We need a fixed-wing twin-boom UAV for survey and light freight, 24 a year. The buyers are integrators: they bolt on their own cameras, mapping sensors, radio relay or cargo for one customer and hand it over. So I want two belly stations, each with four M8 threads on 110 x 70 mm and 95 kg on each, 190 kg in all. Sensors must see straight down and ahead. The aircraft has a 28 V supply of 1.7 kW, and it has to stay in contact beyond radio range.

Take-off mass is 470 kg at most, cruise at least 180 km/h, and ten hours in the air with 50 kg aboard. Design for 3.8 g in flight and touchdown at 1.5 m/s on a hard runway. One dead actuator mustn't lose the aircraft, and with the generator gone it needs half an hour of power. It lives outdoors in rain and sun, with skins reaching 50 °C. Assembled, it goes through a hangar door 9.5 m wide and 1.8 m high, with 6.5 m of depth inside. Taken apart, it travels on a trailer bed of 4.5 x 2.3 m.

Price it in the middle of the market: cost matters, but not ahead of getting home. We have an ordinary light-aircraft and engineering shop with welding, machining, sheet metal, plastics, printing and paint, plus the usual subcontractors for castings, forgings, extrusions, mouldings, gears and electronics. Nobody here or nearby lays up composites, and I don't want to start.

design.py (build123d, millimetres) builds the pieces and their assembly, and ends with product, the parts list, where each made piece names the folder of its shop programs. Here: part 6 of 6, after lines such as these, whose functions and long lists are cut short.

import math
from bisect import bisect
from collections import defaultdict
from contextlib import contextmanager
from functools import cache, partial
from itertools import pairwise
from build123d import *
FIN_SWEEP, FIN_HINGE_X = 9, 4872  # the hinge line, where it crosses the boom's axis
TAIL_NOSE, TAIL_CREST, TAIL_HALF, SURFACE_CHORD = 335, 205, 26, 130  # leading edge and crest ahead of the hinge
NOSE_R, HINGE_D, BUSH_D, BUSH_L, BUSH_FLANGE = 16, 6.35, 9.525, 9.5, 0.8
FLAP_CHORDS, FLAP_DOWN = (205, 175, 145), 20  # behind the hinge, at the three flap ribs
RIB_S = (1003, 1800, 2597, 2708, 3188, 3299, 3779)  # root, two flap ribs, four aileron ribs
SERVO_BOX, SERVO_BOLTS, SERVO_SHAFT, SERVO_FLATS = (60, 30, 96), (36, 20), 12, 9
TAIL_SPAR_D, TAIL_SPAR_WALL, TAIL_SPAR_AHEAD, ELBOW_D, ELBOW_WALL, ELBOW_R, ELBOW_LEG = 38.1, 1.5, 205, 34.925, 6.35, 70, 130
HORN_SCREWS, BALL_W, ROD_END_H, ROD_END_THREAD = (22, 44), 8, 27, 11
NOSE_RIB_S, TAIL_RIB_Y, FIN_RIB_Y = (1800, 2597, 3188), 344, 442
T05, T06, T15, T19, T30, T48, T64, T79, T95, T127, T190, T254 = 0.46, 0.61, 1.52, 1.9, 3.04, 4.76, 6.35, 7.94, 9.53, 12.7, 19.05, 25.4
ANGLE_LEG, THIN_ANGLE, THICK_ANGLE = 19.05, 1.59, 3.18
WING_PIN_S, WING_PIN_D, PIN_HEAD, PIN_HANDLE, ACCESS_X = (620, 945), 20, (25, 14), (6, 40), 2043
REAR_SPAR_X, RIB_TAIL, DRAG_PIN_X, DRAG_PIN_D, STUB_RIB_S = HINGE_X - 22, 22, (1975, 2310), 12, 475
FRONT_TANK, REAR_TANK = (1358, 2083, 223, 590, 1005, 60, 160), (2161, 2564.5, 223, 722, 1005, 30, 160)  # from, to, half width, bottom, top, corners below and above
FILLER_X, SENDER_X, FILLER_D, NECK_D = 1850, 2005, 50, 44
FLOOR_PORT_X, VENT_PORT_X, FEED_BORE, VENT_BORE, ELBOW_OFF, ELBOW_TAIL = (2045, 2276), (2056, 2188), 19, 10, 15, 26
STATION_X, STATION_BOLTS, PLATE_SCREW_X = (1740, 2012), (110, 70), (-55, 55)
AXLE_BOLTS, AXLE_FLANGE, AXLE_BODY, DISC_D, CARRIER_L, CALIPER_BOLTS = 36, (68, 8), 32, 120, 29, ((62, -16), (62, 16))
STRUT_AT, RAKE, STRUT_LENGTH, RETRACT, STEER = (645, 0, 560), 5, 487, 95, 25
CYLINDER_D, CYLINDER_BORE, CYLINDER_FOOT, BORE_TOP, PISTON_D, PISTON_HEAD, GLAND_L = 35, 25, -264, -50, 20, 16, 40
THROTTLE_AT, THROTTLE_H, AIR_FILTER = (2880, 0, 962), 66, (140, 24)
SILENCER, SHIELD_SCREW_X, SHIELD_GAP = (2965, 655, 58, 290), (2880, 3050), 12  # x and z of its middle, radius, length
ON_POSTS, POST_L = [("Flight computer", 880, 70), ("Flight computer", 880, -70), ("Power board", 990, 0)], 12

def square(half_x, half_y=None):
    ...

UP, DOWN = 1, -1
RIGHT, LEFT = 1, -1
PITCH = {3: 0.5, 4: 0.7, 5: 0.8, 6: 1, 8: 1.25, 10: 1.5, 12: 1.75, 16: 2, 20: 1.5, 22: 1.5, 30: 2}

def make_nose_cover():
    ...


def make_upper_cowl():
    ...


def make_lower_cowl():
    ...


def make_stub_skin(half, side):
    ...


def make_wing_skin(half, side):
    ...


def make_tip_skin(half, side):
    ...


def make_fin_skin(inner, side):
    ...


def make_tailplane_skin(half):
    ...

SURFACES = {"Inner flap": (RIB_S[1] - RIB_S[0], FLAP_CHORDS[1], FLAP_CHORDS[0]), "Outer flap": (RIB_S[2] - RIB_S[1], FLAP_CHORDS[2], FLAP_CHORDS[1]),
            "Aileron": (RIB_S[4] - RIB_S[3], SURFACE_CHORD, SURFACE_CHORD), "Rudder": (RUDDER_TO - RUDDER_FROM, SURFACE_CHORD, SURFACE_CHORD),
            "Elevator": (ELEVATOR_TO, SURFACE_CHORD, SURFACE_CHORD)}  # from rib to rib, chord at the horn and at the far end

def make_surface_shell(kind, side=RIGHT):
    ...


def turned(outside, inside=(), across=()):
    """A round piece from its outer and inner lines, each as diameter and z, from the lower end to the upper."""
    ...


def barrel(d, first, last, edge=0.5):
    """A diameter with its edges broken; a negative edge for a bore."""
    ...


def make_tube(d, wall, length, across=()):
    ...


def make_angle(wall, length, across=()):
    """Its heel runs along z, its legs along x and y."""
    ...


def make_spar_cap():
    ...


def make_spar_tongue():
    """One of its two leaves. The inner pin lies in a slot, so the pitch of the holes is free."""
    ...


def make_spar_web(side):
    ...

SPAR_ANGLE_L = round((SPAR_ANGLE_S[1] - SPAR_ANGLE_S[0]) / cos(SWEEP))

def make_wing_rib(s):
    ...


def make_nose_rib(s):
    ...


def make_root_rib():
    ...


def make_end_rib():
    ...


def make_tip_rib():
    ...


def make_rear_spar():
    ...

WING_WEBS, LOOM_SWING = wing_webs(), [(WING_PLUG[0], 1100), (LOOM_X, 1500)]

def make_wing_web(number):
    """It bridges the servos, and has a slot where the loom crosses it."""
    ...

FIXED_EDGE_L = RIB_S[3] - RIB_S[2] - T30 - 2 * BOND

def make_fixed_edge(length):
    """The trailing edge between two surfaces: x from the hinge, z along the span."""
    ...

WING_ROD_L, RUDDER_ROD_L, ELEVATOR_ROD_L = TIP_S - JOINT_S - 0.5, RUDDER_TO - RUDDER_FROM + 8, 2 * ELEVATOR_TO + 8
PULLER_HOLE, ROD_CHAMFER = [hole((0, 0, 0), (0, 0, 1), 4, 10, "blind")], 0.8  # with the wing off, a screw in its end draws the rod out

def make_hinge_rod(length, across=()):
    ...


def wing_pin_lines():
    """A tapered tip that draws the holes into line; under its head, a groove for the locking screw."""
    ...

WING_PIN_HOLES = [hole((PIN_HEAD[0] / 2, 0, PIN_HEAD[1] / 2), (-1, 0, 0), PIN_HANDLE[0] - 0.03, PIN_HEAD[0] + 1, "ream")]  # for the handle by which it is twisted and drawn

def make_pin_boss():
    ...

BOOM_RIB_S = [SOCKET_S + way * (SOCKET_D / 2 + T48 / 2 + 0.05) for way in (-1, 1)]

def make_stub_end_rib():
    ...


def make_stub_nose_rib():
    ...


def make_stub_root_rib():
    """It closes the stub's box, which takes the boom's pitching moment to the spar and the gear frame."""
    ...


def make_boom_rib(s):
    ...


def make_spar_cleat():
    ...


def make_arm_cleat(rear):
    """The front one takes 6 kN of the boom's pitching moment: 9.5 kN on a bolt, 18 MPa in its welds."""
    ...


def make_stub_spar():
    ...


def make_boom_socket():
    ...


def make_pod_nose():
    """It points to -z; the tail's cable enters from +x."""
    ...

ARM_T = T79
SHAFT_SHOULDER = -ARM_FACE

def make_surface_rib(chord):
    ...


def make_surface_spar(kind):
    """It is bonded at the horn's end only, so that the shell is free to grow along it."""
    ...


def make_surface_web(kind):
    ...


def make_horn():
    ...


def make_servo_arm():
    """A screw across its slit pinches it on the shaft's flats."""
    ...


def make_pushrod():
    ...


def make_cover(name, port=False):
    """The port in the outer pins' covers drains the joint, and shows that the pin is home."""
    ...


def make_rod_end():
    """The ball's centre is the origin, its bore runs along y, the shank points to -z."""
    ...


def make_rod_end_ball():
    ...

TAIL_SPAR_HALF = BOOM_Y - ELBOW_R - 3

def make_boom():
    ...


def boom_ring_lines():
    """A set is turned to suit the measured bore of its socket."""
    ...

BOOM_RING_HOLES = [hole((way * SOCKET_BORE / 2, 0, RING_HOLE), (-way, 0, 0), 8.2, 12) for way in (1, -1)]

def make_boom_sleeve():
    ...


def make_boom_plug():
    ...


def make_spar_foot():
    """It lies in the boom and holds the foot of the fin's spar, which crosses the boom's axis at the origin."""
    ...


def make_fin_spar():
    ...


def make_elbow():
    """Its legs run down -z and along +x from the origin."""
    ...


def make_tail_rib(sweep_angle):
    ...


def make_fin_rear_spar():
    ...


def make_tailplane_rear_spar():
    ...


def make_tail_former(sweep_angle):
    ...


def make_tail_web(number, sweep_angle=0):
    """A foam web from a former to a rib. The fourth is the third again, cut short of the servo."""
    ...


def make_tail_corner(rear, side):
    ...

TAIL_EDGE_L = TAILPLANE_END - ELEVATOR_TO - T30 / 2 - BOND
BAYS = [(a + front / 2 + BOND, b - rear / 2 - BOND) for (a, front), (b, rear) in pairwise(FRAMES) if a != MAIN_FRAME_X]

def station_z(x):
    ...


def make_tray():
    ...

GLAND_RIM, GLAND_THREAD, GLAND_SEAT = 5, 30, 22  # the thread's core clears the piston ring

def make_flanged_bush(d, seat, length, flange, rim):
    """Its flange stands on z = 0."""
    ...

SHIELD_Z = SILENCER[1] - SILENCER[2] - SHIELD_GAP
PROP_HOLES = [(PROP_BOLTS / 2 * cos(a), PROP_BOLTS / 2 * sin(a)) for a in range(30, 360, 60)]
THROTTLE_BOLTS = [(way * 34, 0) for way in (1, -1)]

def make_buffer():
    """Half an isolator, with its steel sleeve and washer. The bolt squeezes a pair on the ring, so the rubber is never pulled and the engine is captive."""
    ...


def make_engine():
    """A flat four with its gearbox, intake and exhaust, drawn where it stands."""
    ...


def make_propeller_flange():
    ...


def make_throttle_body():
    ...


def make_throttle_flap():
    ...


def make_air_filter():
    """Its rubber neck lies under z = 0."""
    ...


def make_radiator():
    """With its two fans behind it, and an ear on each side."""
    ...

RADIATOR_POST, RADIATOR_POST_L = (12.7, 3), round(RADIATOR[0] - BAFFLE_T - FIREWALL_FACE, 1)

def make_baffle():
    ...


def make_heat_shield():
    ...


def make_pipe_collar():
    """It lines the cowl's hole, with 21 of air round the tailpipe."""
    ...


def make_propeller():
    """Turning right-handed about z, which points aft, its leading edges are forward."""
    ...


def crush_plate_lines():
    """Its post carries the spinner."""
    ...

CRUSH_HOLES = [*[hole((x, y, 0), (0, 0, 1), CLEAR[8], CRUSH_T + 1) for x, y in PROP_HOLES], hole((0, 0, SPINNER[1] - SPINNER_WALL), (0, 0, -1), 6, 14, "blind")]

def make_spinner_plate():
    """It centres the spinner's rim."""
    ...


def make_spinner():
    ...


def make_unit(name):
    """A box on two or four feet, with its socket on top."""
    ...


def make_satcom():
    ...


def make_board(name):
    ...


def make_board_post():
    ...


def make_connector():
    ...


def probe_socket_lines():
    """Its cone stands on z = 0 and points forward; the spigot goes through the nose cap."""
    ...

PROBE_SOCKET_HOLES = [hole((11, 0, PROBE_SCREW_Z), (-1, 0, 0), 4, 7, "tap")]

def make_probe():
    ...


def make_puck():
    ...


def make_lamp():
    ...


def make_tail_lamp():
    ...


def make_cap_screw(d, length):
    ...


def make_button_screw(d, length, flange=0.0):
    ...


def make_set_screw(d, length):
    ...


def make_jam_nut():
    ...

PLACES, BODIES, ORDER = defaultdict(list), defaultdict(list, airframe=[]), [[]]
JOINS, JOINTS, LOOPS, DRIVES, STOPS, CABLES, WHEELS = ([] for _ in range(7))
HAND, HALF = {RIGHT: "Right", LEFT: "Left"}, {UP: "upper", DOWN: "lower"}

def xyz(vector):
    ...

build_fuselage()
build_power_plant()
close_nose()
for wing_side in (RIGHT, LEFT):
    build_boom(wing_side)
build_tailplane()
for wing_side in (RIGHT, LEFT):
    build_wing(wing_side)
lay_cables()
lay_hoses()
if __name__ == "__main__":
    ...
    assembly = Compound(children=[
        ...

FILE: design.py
        PLACES["Probe socket"][0] * turned(*probe_socket_lines(), PROBE_SOCKET_HOLES),  # Probe socket-1
        PLACES["Air data probe"][0] * make_probe(),  # Air data probe-1
        PLACES["Set screw M4x5"][0] * make_set_screw(4, 5),  # Set screw M4x5-1
        *[place * piece for piece in [make_stub_nose_rib()] for place in PLACES["Stub nose rib"]],  # Stub nose rib
        *[place * piece for piece in [make_stub_root_rib()] for place in PLACES["Stub root rib"]],  # Stub root rib
        *[place * piece for piece in [make_boom_socket()] for place in PLACES["Boom socket"]],  # Boom socket
        *[place * piece for piece in [make_boom_rib(BOOM_RIB_S[0])] for place in PLACES["Inner boom rib"]],  # Inner boom rib
        *[place * piece for piece in [make_boom_rib(BOOM_RIB_S[1])] for place in PLACES["Outer boom rib"]],  # Outer boom rib
        *[place * piece for piece in [make_spar_cleat()] for place in PLACES["Spar cleat"]],  # Spar cleat
        *[place * piece for piece in [make_arm_cleat(False)] for place in PLACES["Front arm cleat"]],  # Front arm cleat
        *[place * piece for piece in [make_arm_cleat(True)] for place in PLACES["Rear arm cleat"]],  # Rear arm cleat
        *[place * piece for piece in [make_cap_screw(8, 20)] for place in PLACES["Cap screw M8x20"]],  # Cap screw M8x20
        *[place * piece for piece in [make_pod_nose()] for place in PLACES["Pod nose"]],  # Pod nose
        *[place * piece for piece in [make_pin_boss()] for place in PLACES["Pin boss"]],  # Pin boss
        *[place * piece for piece in [make_stub_spar()] for place in PLACES["Stub spar"]],  # Stub spar
        *[place * piece for piece in [make_stub_end_rib()] for place in PLACES["Stub end rib"]],  # Stub end rib
        PLACES["Right lower stub skin"][0] * make_stub_skin(DOWN, RIGHT),  # Right lower stub skin-1
        PLACES["Right upper stub skin"][0] * make_stub_skin(UP, RIGHT),  # Right upper stub skin-1
        PLACES["Left lower stub skin"][0] * make_stub_skin(DOWN, LEFT),  # Left lower stub skin-1
        PLACES["Left upper stub skin"][0] * make_stub_skin(UP, LEFT),  # Left upper stub skin-1
        PLACES["Battery"][0] * make_unit("Battery"),  # Battery-1
        *[place * piece for piece in [make_button_screw(5, 10)] for place in PLACES["Button screw M5x10"]],  # Button screw M5x10
        PLACES["Tray"][0] * make_tray(),  # Tray-1
        PLACES["Inertial unit"][0] * make_unit("Inertial unit"),  # Inertial unit-1
        PLACES["Data radio"][0] * make_unit("Data radio"),  # Data radio-1
        PLACES["Transponder"][0] * make_unit("Transponder"),  # Transponder-1
        PLACES["Engine controller"][0] * make_unit("Engine controller"),  # Engine controller-1
        PLACES["Starter controller"][0] * make_unit("Starter controller"),  # Starter controller-1
        *[place * piece for piece in [make_unit("Master cylinder")] for place in PLACES["Master cylinder"]],  # Master cylinder
        PLACES["Main fuse"][0] * make_unit("Main fuse"),  # Main fuse-1
        PLACES["Air manifold"][0] * make_unit("Air manifold"),  # Air manifold-1
        PLACES["Satellite antenna"][0] * make_satcom(),  # Satellite antenna-1
        *[place * piece for piece in [make_board_post()] for place in PLACES["Board post"]],  # Board post
        *[place * piece for piece in [make_board("Flight computer")] for place in PLACES["Flight computer"]],  # Flight computer
        *[place * piece for piece in [make_button_screw(3, 6)] for place in PLACES["Button screw M3x6"]],  # Button screw M3x6
        PLACES["Power board"][0] * make_board("Power board"),  # Power board-1
        PLACES["Engine"][0] * make_engine(),  # Engine-1
        PLACES["Propeller flange"][0] * make_propeller_flange(),  # Propeller flange-1
        *[place * piece for piece in [make_buffer()] for place in PLACES["Rubber mount"]],  # Rubber mount
        PLACES["Throttle body"][0] * make_throttle_body(),  # Throttle body-1

        PLACES["Throttle flap"][0] * make_throttle_flap(),  # Throttle flap-1
        *[place * piece for piece in [make_cap_screw(6, 16)] for place in PLACES["Cap screw M6x16"]],  # Cap screw M6x16
        PLACES["Air filter"][0] * make_air_filter(),  # Air filter-1
        PLACES["Heat shield"][0] * make_heat_shield(),  # Heat shield-1
        *[place * piece for piece in [make_cap_screw(10, 90)] for place in PLACES["Cap screw M10x90"]],  # Cap screw M10x90
        *[place * piece for piece in [make_tube(*RADIATOR_POST, RADIATOR_POST_L)] for place in PLACES["Radiator post"]],  # Radiator post
        PLACES["Baffle"][0] * make_baffle(),  # Baffle-1
        *[place * piece for piece in [make_cap_screw(6, 85)] for place in PLACES["Cap screw M6x85"]],  # Cap screw M6x85
        PLACES["Radiator"][0] * make_radiator(),  # Radiator-1
        PLACES["Lower cowl"][0] * make_lower_cowl(),  # Lower cowl-1
        PLACES["Pipe collar"][0] * make_pipe_collar(),  # Pipe collar-1
        *[place * piece for piece in [make_button_screw(4, 12, 9.4)] for place in PLACES["Flanged screw M4x12"]],  # Flanged screw M4x12
        PLACES["Upper cowl"][0] * make_upper_cowl(),  # Upper cowl-1
        PLACES["Propeller"][0] * make_propeller(),  # Propeller-1
        PLACES["Crush plate"][0] * turned(*crush_plate_lines(), CRUSH_HOLES),  # Crush plate-1
        PLACES["Spinner plate"][0] * make_spinner_plate(),  # Spinner plate-1
        *[place * piece for piece in [make_cap_screw(8, 75)] for place in PLACES["Cap screw M8x75"]],  # Cap screw M8x75
        PLACES["Spinner"][0] * make_spinner(),  # Spinner-1
        PLACES["Button screw M6x10"][0] * make_button_screw(6, 10),  # Button screw M6x10-1
        PLACES["Nose cover"][0] * make_nose_cover(),  # Nose cover-1
        *[place * piece for piece in [make_puck()] for place in PLACES["Navigation antenna"]],  # Navigation antenna
        *[place * piece for piece in [make_boom()] for place in PLACES["Boom"]],  # Boom
        *[place * piece for piece in [turned(*boom_ring_lines(), BOOM_RING_HOLES)] for place in PLACES["Boom ring"]],  # Boom ring
        *[place * piece for piece in [make_boom_sleeve()] for place in PLACES["Boom sleeve"]],  # Boom sleeve
        *[place * piece for piece in [make_boom_plug()] for place in PLACES["Boom plug"]],  # Boom plug
        *[place * piece for piece in [make_connector()] for place in PLACES["Connector"]],  # Connector
        *[place * piece for piece in [make_spar_foot()] for place in PLACES["Spar foot"]],  # Spar foot
        *[place * piece for piece in [make_fin_spar()] for place in PLACES["Fin spar"]],  # Fin spar
        *[place * piece for piece in [make_tail_rib(FIN_SWEEP)] for place in PLACES["Fin rib"]],  # Fin rib
        *[place * piece for piece in [make_tail_former(FIN_SWEEP)] for place in PLACES["Fin former"]],  # Fin former
        *[place * piece for piece in [make_servo_arm()] for place in PLACES["Servo arm"]],  # Servo arm
        *[place * piece for piece in [make_button_screw(6, 12, 13.6)] for place in PLACES["Flanged screw M6x12"]],  # Flanged screw M6x12
        *[place * piece for piece in [make_cap_screw(4, 16)] for place in PLACES["Cap screw M4x16"]],  # Cap screw M4x16
        *[place * piece for piece in [make_fin_rear_spar()] for place in PLACES["Fin rear spar"]],  # Fin rear spar
        *[place * piece for piece in [make_tail_web(1, FIN_SWEEP)] for place in PLACES["Fin web 1"]],  # Fin web 1
        *[place * piece for piece in [make_tail_web(2, FIN_SWEEP)] for place in PLACES["Fin web 2"]],  # Fin web 2
        *[place * piece for piece in [make_tail_web(3, FIN_SWEEP)] for place in PLACES["Fin web 3"]],  # Fin web 3
        *[place * piece for piece in [make_tail_web(4, FIN_SWEEP)] for place in PLACES["Fin web 4"]],  # Fin web 4
        PLACES["Right inner fin skin"][0] * make_fin_skin(True, RIGHT),  # Right inner fin skin-1
        PLACES["Right outer fin skin"][0] * make_fin_skin(False, RIGHT),  # Right outer fin skin-1
        *[place * piece for piece in [make_surface_shell("Rudder")] for place in PLACES["Rudder shell"]],  # Rudder shell
        *[place * piece for piece in [make_surface_spar("Rudder")] for place in PLACES["Rudder spar"]],  # Rudder spar
        *[place * piece for piece in [make_surface_web("Rudder")] for place in PLACES["Rudder web"]],  # Rudder web
        *[place * piece for piece in [make_surface_rib(SURFACE_CHORD)] for place in PLACES["Surface rib 130"]],  # Surface rib 130
        *[place * piece for piece in [make_horn()] for place in PLACES["Horn"]],  # Horn
        *[place * piece for piece in [make_flanged_bush(HINGE_D, BUSH_D + 0.03, BUSH_L, 12.7, BUSH_FLANGE)] for place in PLACES["Hinge bush"]],  # Hinge bush
        *[place * piece for piece in [make_hinge_rod(RUDDER_ROD_L)] for place in PLACES["Rudder hinge rod"]],  # Rudder hinge rod
        *[place * piece for piece in [make_cover("Servo cover")] for place in PLACES["Servo cover"]],  # Servo cover
        *[place * piece for piece in [make_pushrod()] for place in PLACES["Pushrod"]],  # Pushrod
        *[place * piece for piece in [make_jam_nut()] for place in PLACES["Jam nut"]],  # Jam nut
        *[place * piece for piece in [make_rod_end()] for place in PLACES["Rod end"]],  # Rod end
        *[place * piece for piece in [make_rod_end_ball()] for place in PLACES["Rod end ball"]],  # Rod end ball
        *[place * piece for piece in [make_tail_lamp()] for place in PLACES["White lamp"]],  # White lamp
        *[place * piece for piece in [make_cap_screw(8, 130)] for place in PLACES["Cap screw M8x130"]],  # Cap screw M8x130
        PLACES["Left inner fin skin"][0] * make_fin_skin(True, LEFT),  # Left inner fin skin-1
        PLACES["Left outer fin skin"][0] * make_fin_skin(False, LEFT),  # Left outer fin skin-1
        PLACES["Tailplane spar"][0] * make_tube(TAIL_SPAR_D, TAIL_SPAR_WALL, 2 * TAIL_SPAR_HALF),  # Tailplane spar-1
        *[place * piece for piece in [make_tail_rib(0)] for place in PLACES["Tailplane rib"]],  # Tailplane rib
        *[place * piece for piece in [make_tail_former(0)] for place in PLACES["Tailplane former"]],  # Tailplane former
        PLACES["Tailplane rear spar"][0] * make_tailplane_rear_spar(),  # Tailplane rear spar-1
        *[place * piece for piece in [make_tail_web(1)] for place in PLACES["Tailplane web 1"]],  # Tailplane web 1
        *[place * piece for piece in [make_tail_web(2)] for place in PLACES["Tailplane web 2"]],  # Tailplane web 2
        *[place * piece for piece in [make_tail_web(3)] for place in PLACES["Tailplane web 3"]],  # Tailplane web 3
        *[place * piece for piece in [make_tail_web(4)] for place in PLACES["Tailplane web 4"]],  # Tailplane web 4
        PLACES["Lower tailplane skin"][0] * make_tailplane_skin(DOWN),  # Lower tailplane skin-1
        PLACES["Upper tailplane skin"][0] * make_tailplane_skin(UP),  # Upper tailplane skin-1
        *[place * piece for piece in [make_surface_shell("Elevator")] for place in PLACES["Elevator shell"]],  # Elevator shell
        *[place * piece for piece in [make_surface_spar("Elevator")] for place in PLACES["Elevator spar"]],  # Elevator spar
        *[place * piece for piece in [make_surface_web("Elevator")] for place in PLACES["Elevator web"]],  # Elevator web
        PLACES["Elevator hinge rod"][0] * make_hinge_rod(ELEVATOR_ROD_L),  # Elevator hinge rod-1
        *[place * piece for piece in [make_fixed_edge(TAIL_EDGE_L)] for place in PLACES["Tail edge"]],  # Tail edge
        *[place * piece for piece in [make_elbow()] for place in PLACES["Elbow"]],  # Elbow
        PLACES["Right front corner"][0] * make_tail_corner(False, RIGHT),  # Right front corner-1
        PLACES["Right rear corner"][0] * make_tail_corner(True, RIGHT),  # Right rear corner-1
        PLACES["Left front corner"][0] * make_tail_corner(False, LEFT),  # Left front corner-1
        PLACES["Left rear corner"][0] * make_tail_corner(True, LEFT),  # Left rear corner-1
        *[place * piece for piece in [make_cap_screw(6, 8)] for place in PLACES["Cap screw M6x8"]],  # Cap screw M6x8
        *[place * piece for piece in [make_spar_tongue()] for place in PLACES["Spar tongue"]],  # Spar tongue
        PLACES["Right spar web"][0] * make_spar_web(RIGHT),  # Right spar web-1
        *[place * piece for piece in [make_spar_cap()] for place in PLACES["Spar cap"]],  # Spar cap
        *[place * piece for piece in [make_angle(THIN_ANGLE, SPAR_ANGLE_L)] for place in PLACES["Spar angle"]],  # Spar angle
        *[place * piece for piece in [make_root_rib()] for place in PLACES["Root rib"]],  # Root rib
        *[place * piece for piece in [turned(barrel(DRAG_PIN_D, 0, 24, 1.2))] for place in PLACES["Drag pin"]],  # Drag pin
        *[place * piece for piece in [make_wing_rib(RIB_S[1])] for place in PLACES["Wing rib 1"]],  # Wing rib 1
        *[place * piece for piece in [make_wing_rib(RIB_S[2])] for place in PLACES["Wing rib 2"]],  # Wing rib 2
        *[place * piece for piece in [make_wing_rib(RIB_S[3])] for place in PLACES["Wing rib 3"]],  # Wing rib 3
        *[place * piece for piece in [make_wing_rib(RIB_S[4])] for place in PLACES["Wing rib 4"]],  # Wing rib 4
        *[place * piece for piece in [make_wing_rib(RIB_S[5])] for place in PLACES["Wing rib 5"]],  # Wing rib 5
        *[place * piece for piece in [make_nose_rib(NOSE_RIB_S[0])] for place in PLACES["Nose rib 1"]],  # Nose rib 1
        *[place * piece for piece in [make_nose_rib(NOSE_RIB_S[1])] for place in PLACES["Nose rib 2"]],  # Nose rib 2
        *[place * piece for piece in [make_nose_rib(NOSE_RIB_S[2])] for place in PLACES["Nose rib 3"]],  # Nose rib 3
        *[place * piece for piece in [make_end_rib()] for place in PLACES["End rib"]],  # End rib
        *[place * piece for piece in [make_rear_spar()] for place in PLACES["Rear spar"]],  # Rear spar
        PLACES["Right lower wing skin"][0] * make_wing_skin(DOWN, RIGHT),  # Right lower wing skin-1
        *[place * piece for piece in [make_wing_web(1)] for place in PLACES["Wing web 1"]],  # Wing web 1
        *[place * piece for piece in [make_wing_web(2)] for place in PLACES["Wing web 2"]],  # Wing web 2
        *[place * piece for piece in [make_wing_web(3)] for place in PLACES["Wing web 3"]],  # Wing web 3
        *[place * piece for piece in [make_wing_web(4)] for place in PLACES["Wing web 4"]],  # Wing web 4
        *[place * piece for piece in [make_wing_web(5)] for place in PLACES["Wing web 5"]],  # Wing web 5
        *[place * piece for piece in [make_wing_web(6)] for place in PLACES["Wing web 6"]],  # Wing web 6
        *[place * piece for piece in [make_wing_web(7)] for place in PLACES["Wing web 7"]],  # Wing web 7
        *[place * piece for piece in [make_wing_web(8)] for place in PLACES["Wing web 8"]],  # Wing web 8
        *[place * piece for piece in [make_wing_web(9)] for place in PLACES["Wing web 9"]],  # Wing web 9
        *[place * piece for piece in [make_wing_web(10)] for place in PLACES["Wing web 10"]],  # Wing web 10
        *[place * piece for piece in [make_wing_web(11)] for place in PLACES["Wing web 11"]],  # Wing web 11
        *[place * piece for piece in [make_wing_web(12)] for place in PLACES["Wing web 12"]],  # Wing web 12
        *[place * piece for piece in [make_wing_web(13)] for place in PLACES["Wing web 13"]],  # Wing web 13
        *[place * piece for piece in [make_wing_web(14)] for place in PLACES["Wing web 14"]],  # Wing web 14
        PLACES["Right upper wing skin"][0] * make_wing_skin(UP, RIGHT),  # Right upper wing skin-1
        *[place * piece for piece in [make_fixed_edge(FIXED_EDGE_L)] for place in PLACES["Fixed edge"]],  # Fixed edge
        *[place * piece for piece in [make_surface_shell("Inner flap")] for place in PLACES["Inner flap shell"]],  # Inner flap shell
        *[place * piece for piece in [make_surface_spar("Inner flap")] for place in PLACES["Flap spar"]],  # Flap spar
        *[place * piece for piece in [make_surface_web("Inner flap")] for place in PLACES["Inner flap web"]],  # Inner flap web
        *[place * piece for piece in [make_surface_rib(FLAP_CHORDS[1])] for place in PLACES["Surface rib 175"]],  # Surface rib 175
        *[place * piece for piece in [make_surface_rib(FLAP_CHORDS[0])] for place in PLACES["Surface rib 205"]],  # Surface rib 205
        *[place * piece for piece in [make_surface_shell("Inner flap", LEFT)] for place in PLACES["Inner flap counter shell"]],  # Inner flap counter shell
        *[place * piece for piece in [make_surface_shell("Outer flap")] for place in PLACES["Outer flap shell"]],  # Outer flap shell
        *[place * piece for piece in [make_surface_web("Outer flap")] for place in PLACES["Outer flap web"]],  # Outer flap web
        *[place * piece for piece in [make_surface_rib(FLAP_CHORDS[2])] for place in PLACES["Surface rib 145"]],  # Surface rib 145
        *[place * piece for piece in [make_surface_shell("Outer flap", LEFT)] for place in PLACES["Outer flap counter shell"]],  # Outer flap counter shell
        *[place * piece for piece in [make_surface_shell("Aileron")] for place in PLACES["Aileron shell"]],  # Aileron shell
        *[place * piece for piece in [make_surface_spar("Aileron")] for place in PLACES["Aileron spar"]],  # Aileron spar
        *[place * piece for piece in [make_surface_web("Aileron")] for place in PLACES["Aileron web"]],  # Aileron web
        *[place * piece for piece in [make_hinge_rod(WING_ROD_L, PULLER_HOLE)] for place in PLACES["Wing hinge rod"]],  # Wing hinge rod
        PLACES["Right lower tip skin"][0] * make_tip_skin(DOWN, RIGHT),  # Right lower tip skin-1
        *[place * piece for piece in [make_tip_rib()] for place in PLACES["Tip rib"]],  # Tip rib
        PLACES["Right upper tip skin"][0] * make_tip_skin(UP, RIGHT),  # Right upper tip skin-1
        PLACES["Green lamp"][0] * make_lamp(),  # Green lamp-1
        *[place * piece for piece in [turned(*wing_pin_lines(), WING_PIN_HOLES)] for place in PLACES["Wing pin"]],  # Wing pin
        *[place * piece for piece in [turned(barrel(PIN_HANDLE[0], 0, PIN_HANDLE[1], 0.6))] for place in PLACES["Pin handle"]],  # Pin handle
        *[place * piece for piece in [make_cap_screw(6, 12)] for place in PLACES["Cap screw M6x12"]],  # Cap screw M6x12
        *[place * piece for piece in [make_cover("Pin cover")] for place in PLACES["Pin cover"]],  # Pin cover
        *[place * piece for piece in [make_cover("Pin cover", True)] for place in PLACES["Ported cover"]],  # Ported cover
        PLACES["Left spar web"][0] * make_spar_web(LEFT),  # Left spar web-1
        PLACES["Left lower wing skin"][0] * make_wing_skin(DOWN, LEFT),  # Left lower wing skin-1
        PLACES["Left upper wing skin"][0] * make_wing_skin(UP, LEFT),  # Left upper wing skin-1
        PLACES["Left lower tip skin"][0] * make_tip_skin(DOWN, LEFT),  # Left lower tip skin-1
        PLACES["Left upper tip skin"][0] * make_tip_skin(UP, LEFT),  # Left upper tip skin-1
        PLACES["Red lamp"][0] * make_lamp(),  # Red lamp-1
    ])

    GREY, TAN, BLACK, BRIGHT = "#7c888e paint", "#a89070 paint", "black anodised aluminium", "anodised aluminium"
    ALU, ALU_HARD, ALU_SOFT, STAINLESS, ALLOY, STEEL = "aluminium 6061-T6", "aluminium 7075-T6", "aluminium 5052-H32", "stainless steel 304", "alloy steel 42CrMo4", "structural steel S355"
    # The 42CrMo4 is bought quenched and tempered, and cut as it comes

    def thread(d, start, end, male=False):
        return {"male": male, "d": d, "pitch": PITCH[d], "from": xyz(start), "to": xyz(end)}

    def unit(name, material, finish, grams, *threads):
        return {"bought": name, "material": material, "finish": finish, "grams": grams, **({"threads": list(threads)} if threads else {})}

    made = {
        ("ABS", GREY): ["Front shell", "Nose cover", "Belly shell", "Back shell", "Nose cap", "Right upper stub skin", "Right upper wing skin", "Right upper tip skin",
            "Right lower stub skin", "Right lower wing skin", "Right lower tip skin", "Right inner fin skin", "Right outer fin skin", "Left upper stub skin", "Left upper wing skin",
            "Left upper tip skin", "Left lower stub skin", "Left lower wing skin", "Left lower tip skin", "Left inner fin skin", "Left outer fin skin", "Upper tailplane skin",
            "Lower tailplane skin", "Inner flap shell", "Inner flap counter shell", "Outer flap shell", "Outer flap counter shell", "Aileron shell", "Rudder shell", "Elevator shell",
            "Servo cover", "Pin cover", "Ported cover", "Belly cover", "Spine cover"],
        ("PC", GREY): ["Lower cowl", "Upper cowl"],
        ("PA12", GREY): ["Pod nose", "Fixed edge", "Tail edge", "Right front corner", "Right rear corner", "Left front corner", "Left rear corner", "Right leg cuff", "Left leg cuff"],
        ("PA12", "white plastic"): ["Spar foot"],
        ("foam", "white plastic"): [*[f"Wing web {k + 1}" for k in range(len(WING_WEBS))], *[f"{name} web {k + 1}" for name in ("Fin", "Tailplane") for k in range(4)], *[f"{kind} web" for kind in SURFACES]],
        ("HDPE", "white plastic"): ["Front tank", "Rear tank"],
        (ALU, BLACK): [*[f"Side panel {k + 1}" for k in range(len(BAYS))], "Lower deck", "Upper deck", "Cleat", "Well bulkhead", "Spar frame", "Rear frame", "Front sill", "Fore tank bow",
            "Main frame", "Seam frame", "Spar shim", "Payload plate", "Stub root rib", "Well wall", "Well frame", "Battery tray", "Nose frame",
            "Front rail", "Cowl rail", "Front tank bow", "Rear tank bow", "Tray", "Stub nose rib", "Stub spar", "Stub end rib", "Pin boss", "Boom plug", "Fin rib", "Tailplane rib",
            "Fin former", "Tailplane former", "Fin rear spar", "Tailplane rear spar", "Rear spar", "Root rib", "End rib", "Tip rib", "Wing rib 1", "Wing rib 2", "Wing rib 3", "Wing rib 4",
            "Wing rib 5", "Nose rib 1", "Nose rib 2", "Nose rib 3", "Surface rib 130", "Surface rib 145", "Surface rib 175", "Surface rib 205", "Right spar web", "Left spar web",
            "Servo plate", "Boom ring", "Fin spar", "Tailplane spar", "Elbow", "Flap spar", "Aileron spar", "Rudder spar", "Elevator spar"],
        (ALU, GREY): ["Boom socket", "Inner boom rib", "Outer boom rib", "Spar cleat", "Front arm cleat", "Rear arm cleat", "Boom", "Drag strut", "Strut lug", "Probe socket"],
        (ALU, TAN): ["Boom sleeve", "Clamp pad"],
        (ALU, BRIGHT): ["Main rim", "Nose rim", "Disc carrier", "Trunnion spacer", "Anchor spacer", "Main bearing spacer", "Nose bearing spacer", "Crush plate",
            "Spinner plate", "Caliper plate", "Nose hub", "Radiator post", "Orifice plate"],
        (ALU_HARD, BLACK): ["Keel", "Front cradle", "Cradle", "Longeron", "Counter longeron", "Front gear frame", "Rear gear frame", "Saddle", "Centre spar", "Spar tongue", "Spar spacer", "Spar cap", "Spar angle", "Link collar", "Torque link"],
        (ALU_HARD, GREY): ["Main leg", "Trunnion", "Tow collar", "Upper brace", "Lower brace"],
        (ALU_HARD, BRIGHT): ["Fork", "Torque lug", "Strut cylinder"],
        (ALU_SOFT, "#1d2530 paint"): ["Scoop", "Baffle"],
        (ALU_SOFT, GREY): ["Spinner"],
        (STAINLESS, STAINLESS): ["Firewall", "Heat shield", "Pipe collar", "Brake disc", "Pushrod", "Wing hinge rod", "Rudder hinge rod", "Elevator hinge rod"],
        (ALLOY, "zinc steel"): ["Servo arm", "Horn", "Steering dog", "Wing pin", "Pivot pin", "Link pin", "Axle pin", "Main axle"],
        (ALLOY, "chrome"): ["Strut piston"],
        ("phosphor bronze", "phosphor bronze"): ["Gland"],
        (STEEL, "zinc steel"): ["End block", "Trim weight"],
        (STEEL, "black paint"): ["Mount ring", "Mount foot", "Mount strut", "Mount strut 2", "Mount strut 3", "Mount strut 4"],
        ("FR4", "green plastic"): ["Flight computer", "Power board"],
    }
    pieces = {name: {"folder": name.lower().replace(" ", "_"), "material": material, "finish": finish} for (material, finish), names in made.items() for name in names}
    pieces |= {
        "Servo case": unit("brushless servo 28 V, 20 N m, 300:1 steel gears, absolute encoder, CAN", "aluminium", BLACK, 600, *[thread(4, (x, y, 0), (x, y, 8)) for x, y in square(SERVO_BOLTS[0] / 2, SERVO_BOLTS[1] / 2)]),
        "Servo output": unit("brushless servo 28 V, 20 N m, 300:1 steel gears, absolute encoder, CAN", "steel", STAINLESS, 19, thread(6, (0, 0, 0.2 - SHAFT_SHOULDER - ARM_T), (0, 0, 12 - SHAFT_SHOULDER - ARM_T))),
        "Rod end": unit("female rod end M5, right-hand, bore 5, 5.3 kN", "zinc steel", "blackened steel", 12.2, thread(5, (0, 0, -ROD_END_H), (0, 0, ROD_END_THREAD - ROD_END_H))),
        "Rod end ball": unit("female rod end M5, right-hand, bore 5, 5.3 kN", "bearing steel", "chrome", 3.8),
        "Hinge bush": unit("flanged plain bush 1/4 x 3/8 x 3/8 inch, plastic", "filled pa6 with solid lubricant", "dark grey plastic", 0.6),
        "Strut bush": unit("flanged plain bush 35 x 39 x 26, flange 47, plastic", "filled pa6 with solid lubricant", "dark grey plastic", 10.3),
        "Flanged screw M6x12": unit("flanged button head screw M6 x 12, ISO 7380-2", "steel", "zinc steel", 4.8, thread(6, (0, 0, 0), (0, 0, -12), True)),
        "Flanged screw M4x12": unit("flanged button head screw M4 x 12, ISO 7380-2", "steel", "zinc steel", 1.8, thread(4, (0, 0, 0), (0, 0, -12), True)),
        "Nut plate": unit("self-locking nut plate M4, for bonding", "steel", "zinc steel", 2, thread(4, (0, 0, 0), (0, 0, 5.5))),
        "Shoulder screw": unit("shoulder screw 8 x 8, M6, 12.9", "steel", "blackened steel", 10, thread(6, (0, 0, -8.04), (0, 0, -17.5), True)),
        "Servo post": unit("aluminium spacer 8 x 4.3 x 15", "aluminium", BRIGHT, 1.4),
        "Axle spacer": unit("shim ring 12 x 18 x 2, DIN 988", "steel", "blackened steel", 2.2),
        "Charge valve": unit("strut charging valve M8 with cap, 200 bar", "stainless steel", STAINLESS, 11, thread(8, (0, 0, 0), (0, 0, -8), True)),
        "Board post": unit("hexagon standoff M3 x 12, male and female", "brass", "brass", 2.4, thread(3, (0, 0, 0), (0, 0, -6), True), thread(3, (0, 0, POST_L), (0, 0, POST_L - 7))),
        "Jack body": unit("linear actuator, screw jack with 28 V motor, 3000 N, stroke 80, self-locking, with end switches", "aluminium", BLACK, 1100),
        "Jack rod": unit("linear actuator, screw jack with 28 V motor, 3000 N, stroke 80, self-locking, with end switches", "steel", STAINLESS, 260),
        "Main tyre": unit("aircraft tyre 220 x 65 with tube and bent valve, 6 ply, 250 kg", "rubber", "black rubber", 1150),
        "Nose tyre": unit("aircraft tyre 150 x 45 with tube and bent valve, 6 ply, 120 kg", "rubber", "black rubber", 430),
        "Brake caliper": unit("hydraulic brake caliper, single piston, 100 N m on a disc of 120", "aluminium", BRIGHT, 380, *[thread(8, (x, y, 0), (x, y, 14)) for x, y in CALIPER_BOLTS]),
        "Engine": unit("flat-four petrol motor 44 kW, liquid-cooled, 2.4:1 gearbox, starter-generator 28 V 60 A, with silencer and tailpipe", "aluminium", "aluminium", 47000,
                   *[thread(6, (x, 0, SHIELD_Z), (x, 0, SHIELD_Z + 12)) for x in SHIELD_SCREW_X],
                   *[thread(6, Vector(THROTTLE_AT) + Vector(x, y, 0), Vector(THROTTLE_AT) + Vector(x, y, -14)) for x, y in THROTTLE_BOLTS]),
        "Propeller flange": unit("flat-four petrol motor 44 kW, liquid-cooled, 2.4:1 gearbox, starter-generator 28 V 60 A, with silencer and tailpipe", "steel", "blackened steel", 1800, *[thread(8, (x, y, 0), (x, y, -12)) for x, y in PROP_HOLES]),
        "Throttle body": unit("throttle body, 40 bore, with servo motor 28 V", "aluminium", "aluminium", 520),
        "Throttle flap": unit("throttle body, 40 bore, with servo motor 28 V", "brass", "brass", 40),
        "Air filter": unit("flat air filter 140 x 24 with rubber neck 50", "rubber NBR", "black rubber", 220),
        "Rubber mount": unit("engine isolator half 50 x 22, with steel sleeve and washer, bore 10", "steel", "black rubber", 85),
        "Radiator": unit("coolant radiator 356 x 175 x 40, 35 kW, with two fans 28 V 50 W and their thermostat", "aluminium", "black paint", 2500),
        "Expansion tank": unit("coolant expansion tank 0.6 l with filler and pressure cap 1.2 bar", "aluminium", "aluminium", 250),
        "Header tank": unit("fuel header tank 1.4 l with flap valve, dip tube and water drain", "aluminium", "aluminium", 450),
        "Fuel valve": unit("motor-driven fuel shut-off valve 28 V 8 W, 8 bore, stays as it is without current", "aluminium", "dark grey paint", 300),
        "Fuel sender": unit("capacitive fuel level sender 400 long, neck 44, 28 V 0.5 W", "aluminium", "aluminium", 130),
        "Starter controller": unit("starter-generator controller 28 V, 60 A at the bus, 200 A at the machine", "aluminium", "dark grey paint", 750),
        "Propeller": unit("two-blade pusher propeller 1200 x 1700, carbon, six M8 on 75", "carbon fibre", "dark grey paint", 2600),
        "Battery": unit("lithium iron phosphate battery 25.6 V 60 Ah with protection and thermistor", "aluminium", "dark grey paint", 14500),
        "Inertial unit": unit("inertial and satellite navigation unit with barometer, 28 V 5 W", "aluminium", "dark grey paint", 300),
        "Data radio": unit("data link radio 28 V 40 W", "aluminium", "dark grey paint", 600),
        "Transponder": unit("transponder 28 V 15 W", "aluminium", "dark grey paint", 300),
        "Engine controller": unit("engine controller 28 V, dual ignition and injection", "aluminium", "dark grey paint", 700),
        "Fuel pump": unit("fuel pump 28 V 3 bar with filter and regulator", "aluminium", "dark grey paint", 750),
        "Master cylinder": unit("electric brake master cylinder 28 V, 60 bar", "aluminium", "dark grey paint", 600),
        "Main fuse": unit("bolt-down fuse 32 V 70 A in its covered holder", "aluminium", "dark grey paint", 60),
        "Satellite antenna": unit("steered satellite link antenna with modem, 28 V 90 W", "aluminium", "white plastic", 3200),
        "Connector": unit("circular connector M20, 8 pole, 23 A, with its keyed plug", "aluminium", BLACK, 45, thread(20, (0, 0, 0), (0, 0, -9), True)),
        "Air data probe": unit("heated pitot-static probe 10 x 350, 28 V 40 W", "stainless steel", "dark grey paint", 120),
        "Air manifold": unit("pitot-static manifold, two circuits of four ports for 3 mm hose", "aluminium", "dark grey paint", 50),
        "Navigation antenna": unit("satellite navigation antenna, 54 round", "ABS", "#8a8488 plastic", 70),
        "Long whip": unit("rod antenna 190 long", "ABS", "#2a2e30 plastic", 45),
        "Short whip": unit("rod antenna 135 long", "ABS", "#2a2e30 plastic", 35),
        "Loaded whip": unit("rod antenna 190 long, with base coil", "ABS", "#2a2e30 plastic", 95),
        "Side whip": unit("rod antenna 190 long, with top cap", "ABS", "light grey plastic", 50),
        "Drain stub": unit("drain nozzle 10 x 40", "aluminium", "dark grey paint", 8),
        "Blade antenna": unit("blade antenna 250 high", "glass fibre", GREY, 220),
        "Red lamp": unit("LED position lamp, red, 28 V 4 W", "PC", "#ff5a28 plastic", 25),
        "Green lamp": unit("LED position lamp, green, 28 V 4 W", "PC", "green plastic", 25),
        "White lamp": unit("LED position lamp, white, teardrop, 28 V 4 W", "PC", "light grey plastic", 35),
        "Stop switch": unit("latching stop button 22 mm, 2 NC, 6 A", "PA6", "#b08878 plastic", 45, thread(22, (0, 0, 0), (0, 0, -16), True)),
        "Master switch": unit("battery isolator switch 22 mm, 32 V 100 A", "PA6", "red plastic", 90, thread(22, (0, 0, 0), (0, 0, -16), True)),
        "Payload socket": unit("flush circular socket 20, 4 pole, 13 A, keyed", "aluminium", GREY, 25),
        "Filler seal": unit("tank grommet 50 for a neck of 44", "rubber NBR", "black rubber", 8),
        "Ring nut": unit("ring nut M22 x 1.5", "PA6", "black plastic", 3, thread(22, (0, 0, 0), (0, 0, 6))),
        "Fuel filler": unit("flush fuel filler 50, vented cap with float valve", "aluminium", GREY, 110),
        "Grommet 18x3": unit("cable grommet for a hole of 18 in sheet of 3", "rubber NBR", "black rubber", 2.1),
        "Grommet 18x5": unit("cable grommet for a hole of 18 in sheet of 5", "rubber NBR", "black rubber", 2.6),
        "Grommet 18x6": unit("cable grommet for a hole of 18 in sheet of 6", "rubber NBR", "black rubber", 2.8),
        "Grommet 30x3": unit("cable grommet for a hole of 30 in sheet of 3", "rubber NBR", "black rubber", 3.4),
        "Grommet 30x5": unit("cable grommet for a hole of 30 in sheet of 5", "rubber NBR", "black rubber", 4.3),
        "Grommet 30x6": unit("cable grommet for a hole of 30 in sheet of 6", "rubber NBR", "black rubber", 4.7),
        "Grommet 30x8": unit("cable grommet for a hole of 30 in sheet of 8", "rubber NBR", "black rubber", 5.3),
        "Fire grommet 18": unit("fireproof grommet for a hole of 18, with sealant", "silicone rubber", "#a0442c plastic", 3),
        "Fire grommet 30": unit("fireproof grommet for a hole of 30, with sealant", "silicone rubber", "#a0442c plastic", 5),
        "Well plug": unit("blanking grommet for a hole of 22", "rubber NBR", "black rubber", 2.5),
        "Belly plug": unit("blanking grommet for a hole of 32", "rubber NBR", "#7c888e plastic", 4),
        "Cradle cushion": unit("rubber edge channel 16 x 9 for sheet of 3, 170 long", "rubber NBR", "black rubber", 25),
        "Bow cushion": unit("rubber edge channel 16 x 9 for sheet of 3, 520 long", "rubber NBR", "black rubber", 75),
        "Front floor cushion": unit("rubber edge channel 16 x 14 for sheet of 8, 260 long", "rubber NBR", "black rubber", 53),
        "Rear floor cushion": unit("rubber edge channel 16 x 11 for sheet of 5, 260 long", "rubber NBR", "black rubber", 43),
        "Tank pad 10": unit("sponge rubber pad 80 x 40 x 10", "foam rubber NBR", "black rubber", 10),
        "Tank pad 20": unit("sponge rubber pad 80 x 40 x 20", "foam rubber NBR", "black rubber", 20),
        "Tank fitting": unit("spin-weld hose tail 19", "HDPE", "white plastic", 6),
        "Tank elbow": unit("spin-weld hose elbow 19", "HDPE", "white plastic", 9),
        "Vent elbow": unit("spin-weld hose elbow 10", "HDPE", "white plastic", 4),
        "Jam nut": {"bought": "ISO4035 M5"},
        "Piston ring": {"bought": "ORING 20x2.5"},
        "Drag pin": {"bought": "ISO2338 12x24"},
        "Pin handle": {"bought": "ISO2338 6x40"},
        "Dog pin": {"bought": "ISO2338 4x14"},
        "Main bearing outer ring": {"bought": "BEARING 6204"},
        "Main bearing inner ring": {"bought": "BEARING 6204"},
        "Nose bearing outer ring": {"bought": "BEARING 6201"},
        "Nose bearing inner ring": {"bought": "BEARING 6201"},
    }
    for name in PLACES:
        for kind, standard in (("Cap screw ", "ISO4762 "), ("Button screw ", "ISO7380 "), ("Lock nut ", "ISO7040 "), ("Set screw ", "ISO4026 ")):
            if name.startswith(kind):
                pieces[name] = {"bought": name.replace(kind, standard)}
        if name.startswith("Rivet "):
            pieces[name] = {"bought": name.replace("Rivet", "RIVET"), "material": "aluminium"}
    pieces["Gland"]["threads"] = [thread(GLAND_THREAD, (0, 0, 4), (0, 0, 15), True)]
    pieces["Strut cylinder"]["threads"] = [thread(GLAND_THREAD, (0, 0, CYLINDER_FOOT), (0, 0, CYLINDER_FOOT + 18))]

    def surfaces(aileron=0, elevator=0, rudder=0, flap=0):
        return {f"{HAND[side].lower()} {name}": angle for side in (RIGHT, LEFT) for name, angle in (
            ("inner aileron", -side * aileron), ("outer aileron", -side * aileron), ("elevator", elevator), ("rudder", -side * rudder), ("inner flap", flap), ("outer flap", flap))}

    product = {
        "name": "Twin-boom survey and freight UAV",
        "yearly": 24,
        "pieces": pieces,
        "bodies": dict(BODIES),
        # Screws in tapped holes and the gland have thread locker, and the propeller's are wired, none of it drawn
        "joins": JOINS,
        "joints": JOINTS,
        "loops": LOOPS,
        "stops": STOPS,
        "drives": DRIVES,
        "rolls": {"along": [-1, 0, 0], "wheels": WHEELS},
        "balances": True,
        "tools": [{"on": f"Payload plate-{k + 1}", "at": [x, 0, round(station_z(x) - T127 / 2)], "payload_kg": 95} for k, x in enumerate(STATION_X)],
        "carries": [{"on": ["Payload plate-1", "Payload plate-2"], "newtons": 7100}],  # 190 kg at 3.8 g
        # Supply: the battery, 25.6 V 60 Ah, through the 70 A main fuse and the master switch in the wheel well, and the starter-generator through its controller,
        # 28 V 60 A either way, feed the bus of the power board: 2 x 16 mm2, and 3 x 10 mm2 to the machine. The controller cranks the engine from the bus, on no fused rail.
        # Every cable has its return core. The board's fused 28 V rails, each with the CAN pair:
        #   each wing, 15 A: four servos (1 A running, 3 A peak, own driver, encoder and fuse) and the lamp, each by its own lead from the root connector
        #   each boom, 7.5 A: rudder and elevator servo and the lamp, each by its own lead from the boom's connector
        #   jack, 10 A (6 A peak, end switches, self-locking), and steering servo, 5 A, through the tray; brakes, 7.5 A: two master cylinders (2 A each) on the tray
        #   engine, 15 A: controller, and from it ignition, crank pickup, throttle (2 A) and the radiator's fans (3.6 A) by the engine loom, the fuel pump (3 A),
        #   the level sender, and the starter controller's enable
        #   fuel valve, 2 A (0.3 A while its motor turns): it can still be shut when the engine rail is off
        #   each flight computer, 2 A (5 V and 3.3 V made on board; inertial unit, modem, pitot and static line go to both); radios 5 A, satellite link 7.5 A, probe heater 3 A
        #   payload, 10 A: the socket between the two stations
        #   the stop button's first contact opens the coil of the engine rail's relay, which cuts ignition and pump and disables the starter; when both its contacts are open,
        #   or on a command by CAN, the board drives the fuel valve shut; the servos stay alive
        # Clamps, hose clips, the slack for parting the connectors, and sleeves at the edges that have no grommet aren't drawn
        "cables": CABLES,
        "order": ORDER[0],
        "show": [{"move": {**surfaces(aileron=15, rudder=25, elevator=15), "steering": 20, "propeller": 180}, "seconds": 1},
                 {"move": {**surfaces(aileron=-15, rudder=-25, elevator=-10), "steering": -20, "propeller": 540}, "seconds": 1},
                 {"move": {**surfaces(flap=-5), "steering": 0, "throttle": 80, "propeller": 1260, "roll": 1500}, "seconds": 1.2},
                 {"move": {**surfaces(elevator=-20, flap=-FLAP_DOWN), "nose leg": RETRACT, "propeller": 2520}, "seconds": 1.6},
                 {"move": {**surfaces(), "nose leg": 0, "throttle": 0, "propeller": 3600}, "seconds": 1.6}],
        "spec": {"size": [5500, 8400, None], "grams": 250000, "volts": 28, "watts": 1700, "mates": [["Payload plate-1", "M8"], ["Payload plate-2", "M8"]],
                 "flows": [{"of": "petrol", "bar": 0.1, "in": [FILLER_X, 0, FRONT_TANK[4] - 20], "out": [FLOOR_PORT_X[0] + ELBOW_TAIL - 2, 0, FRONT_TANK[3] - ELBOW_OFF], "bore": 16}]},
    }
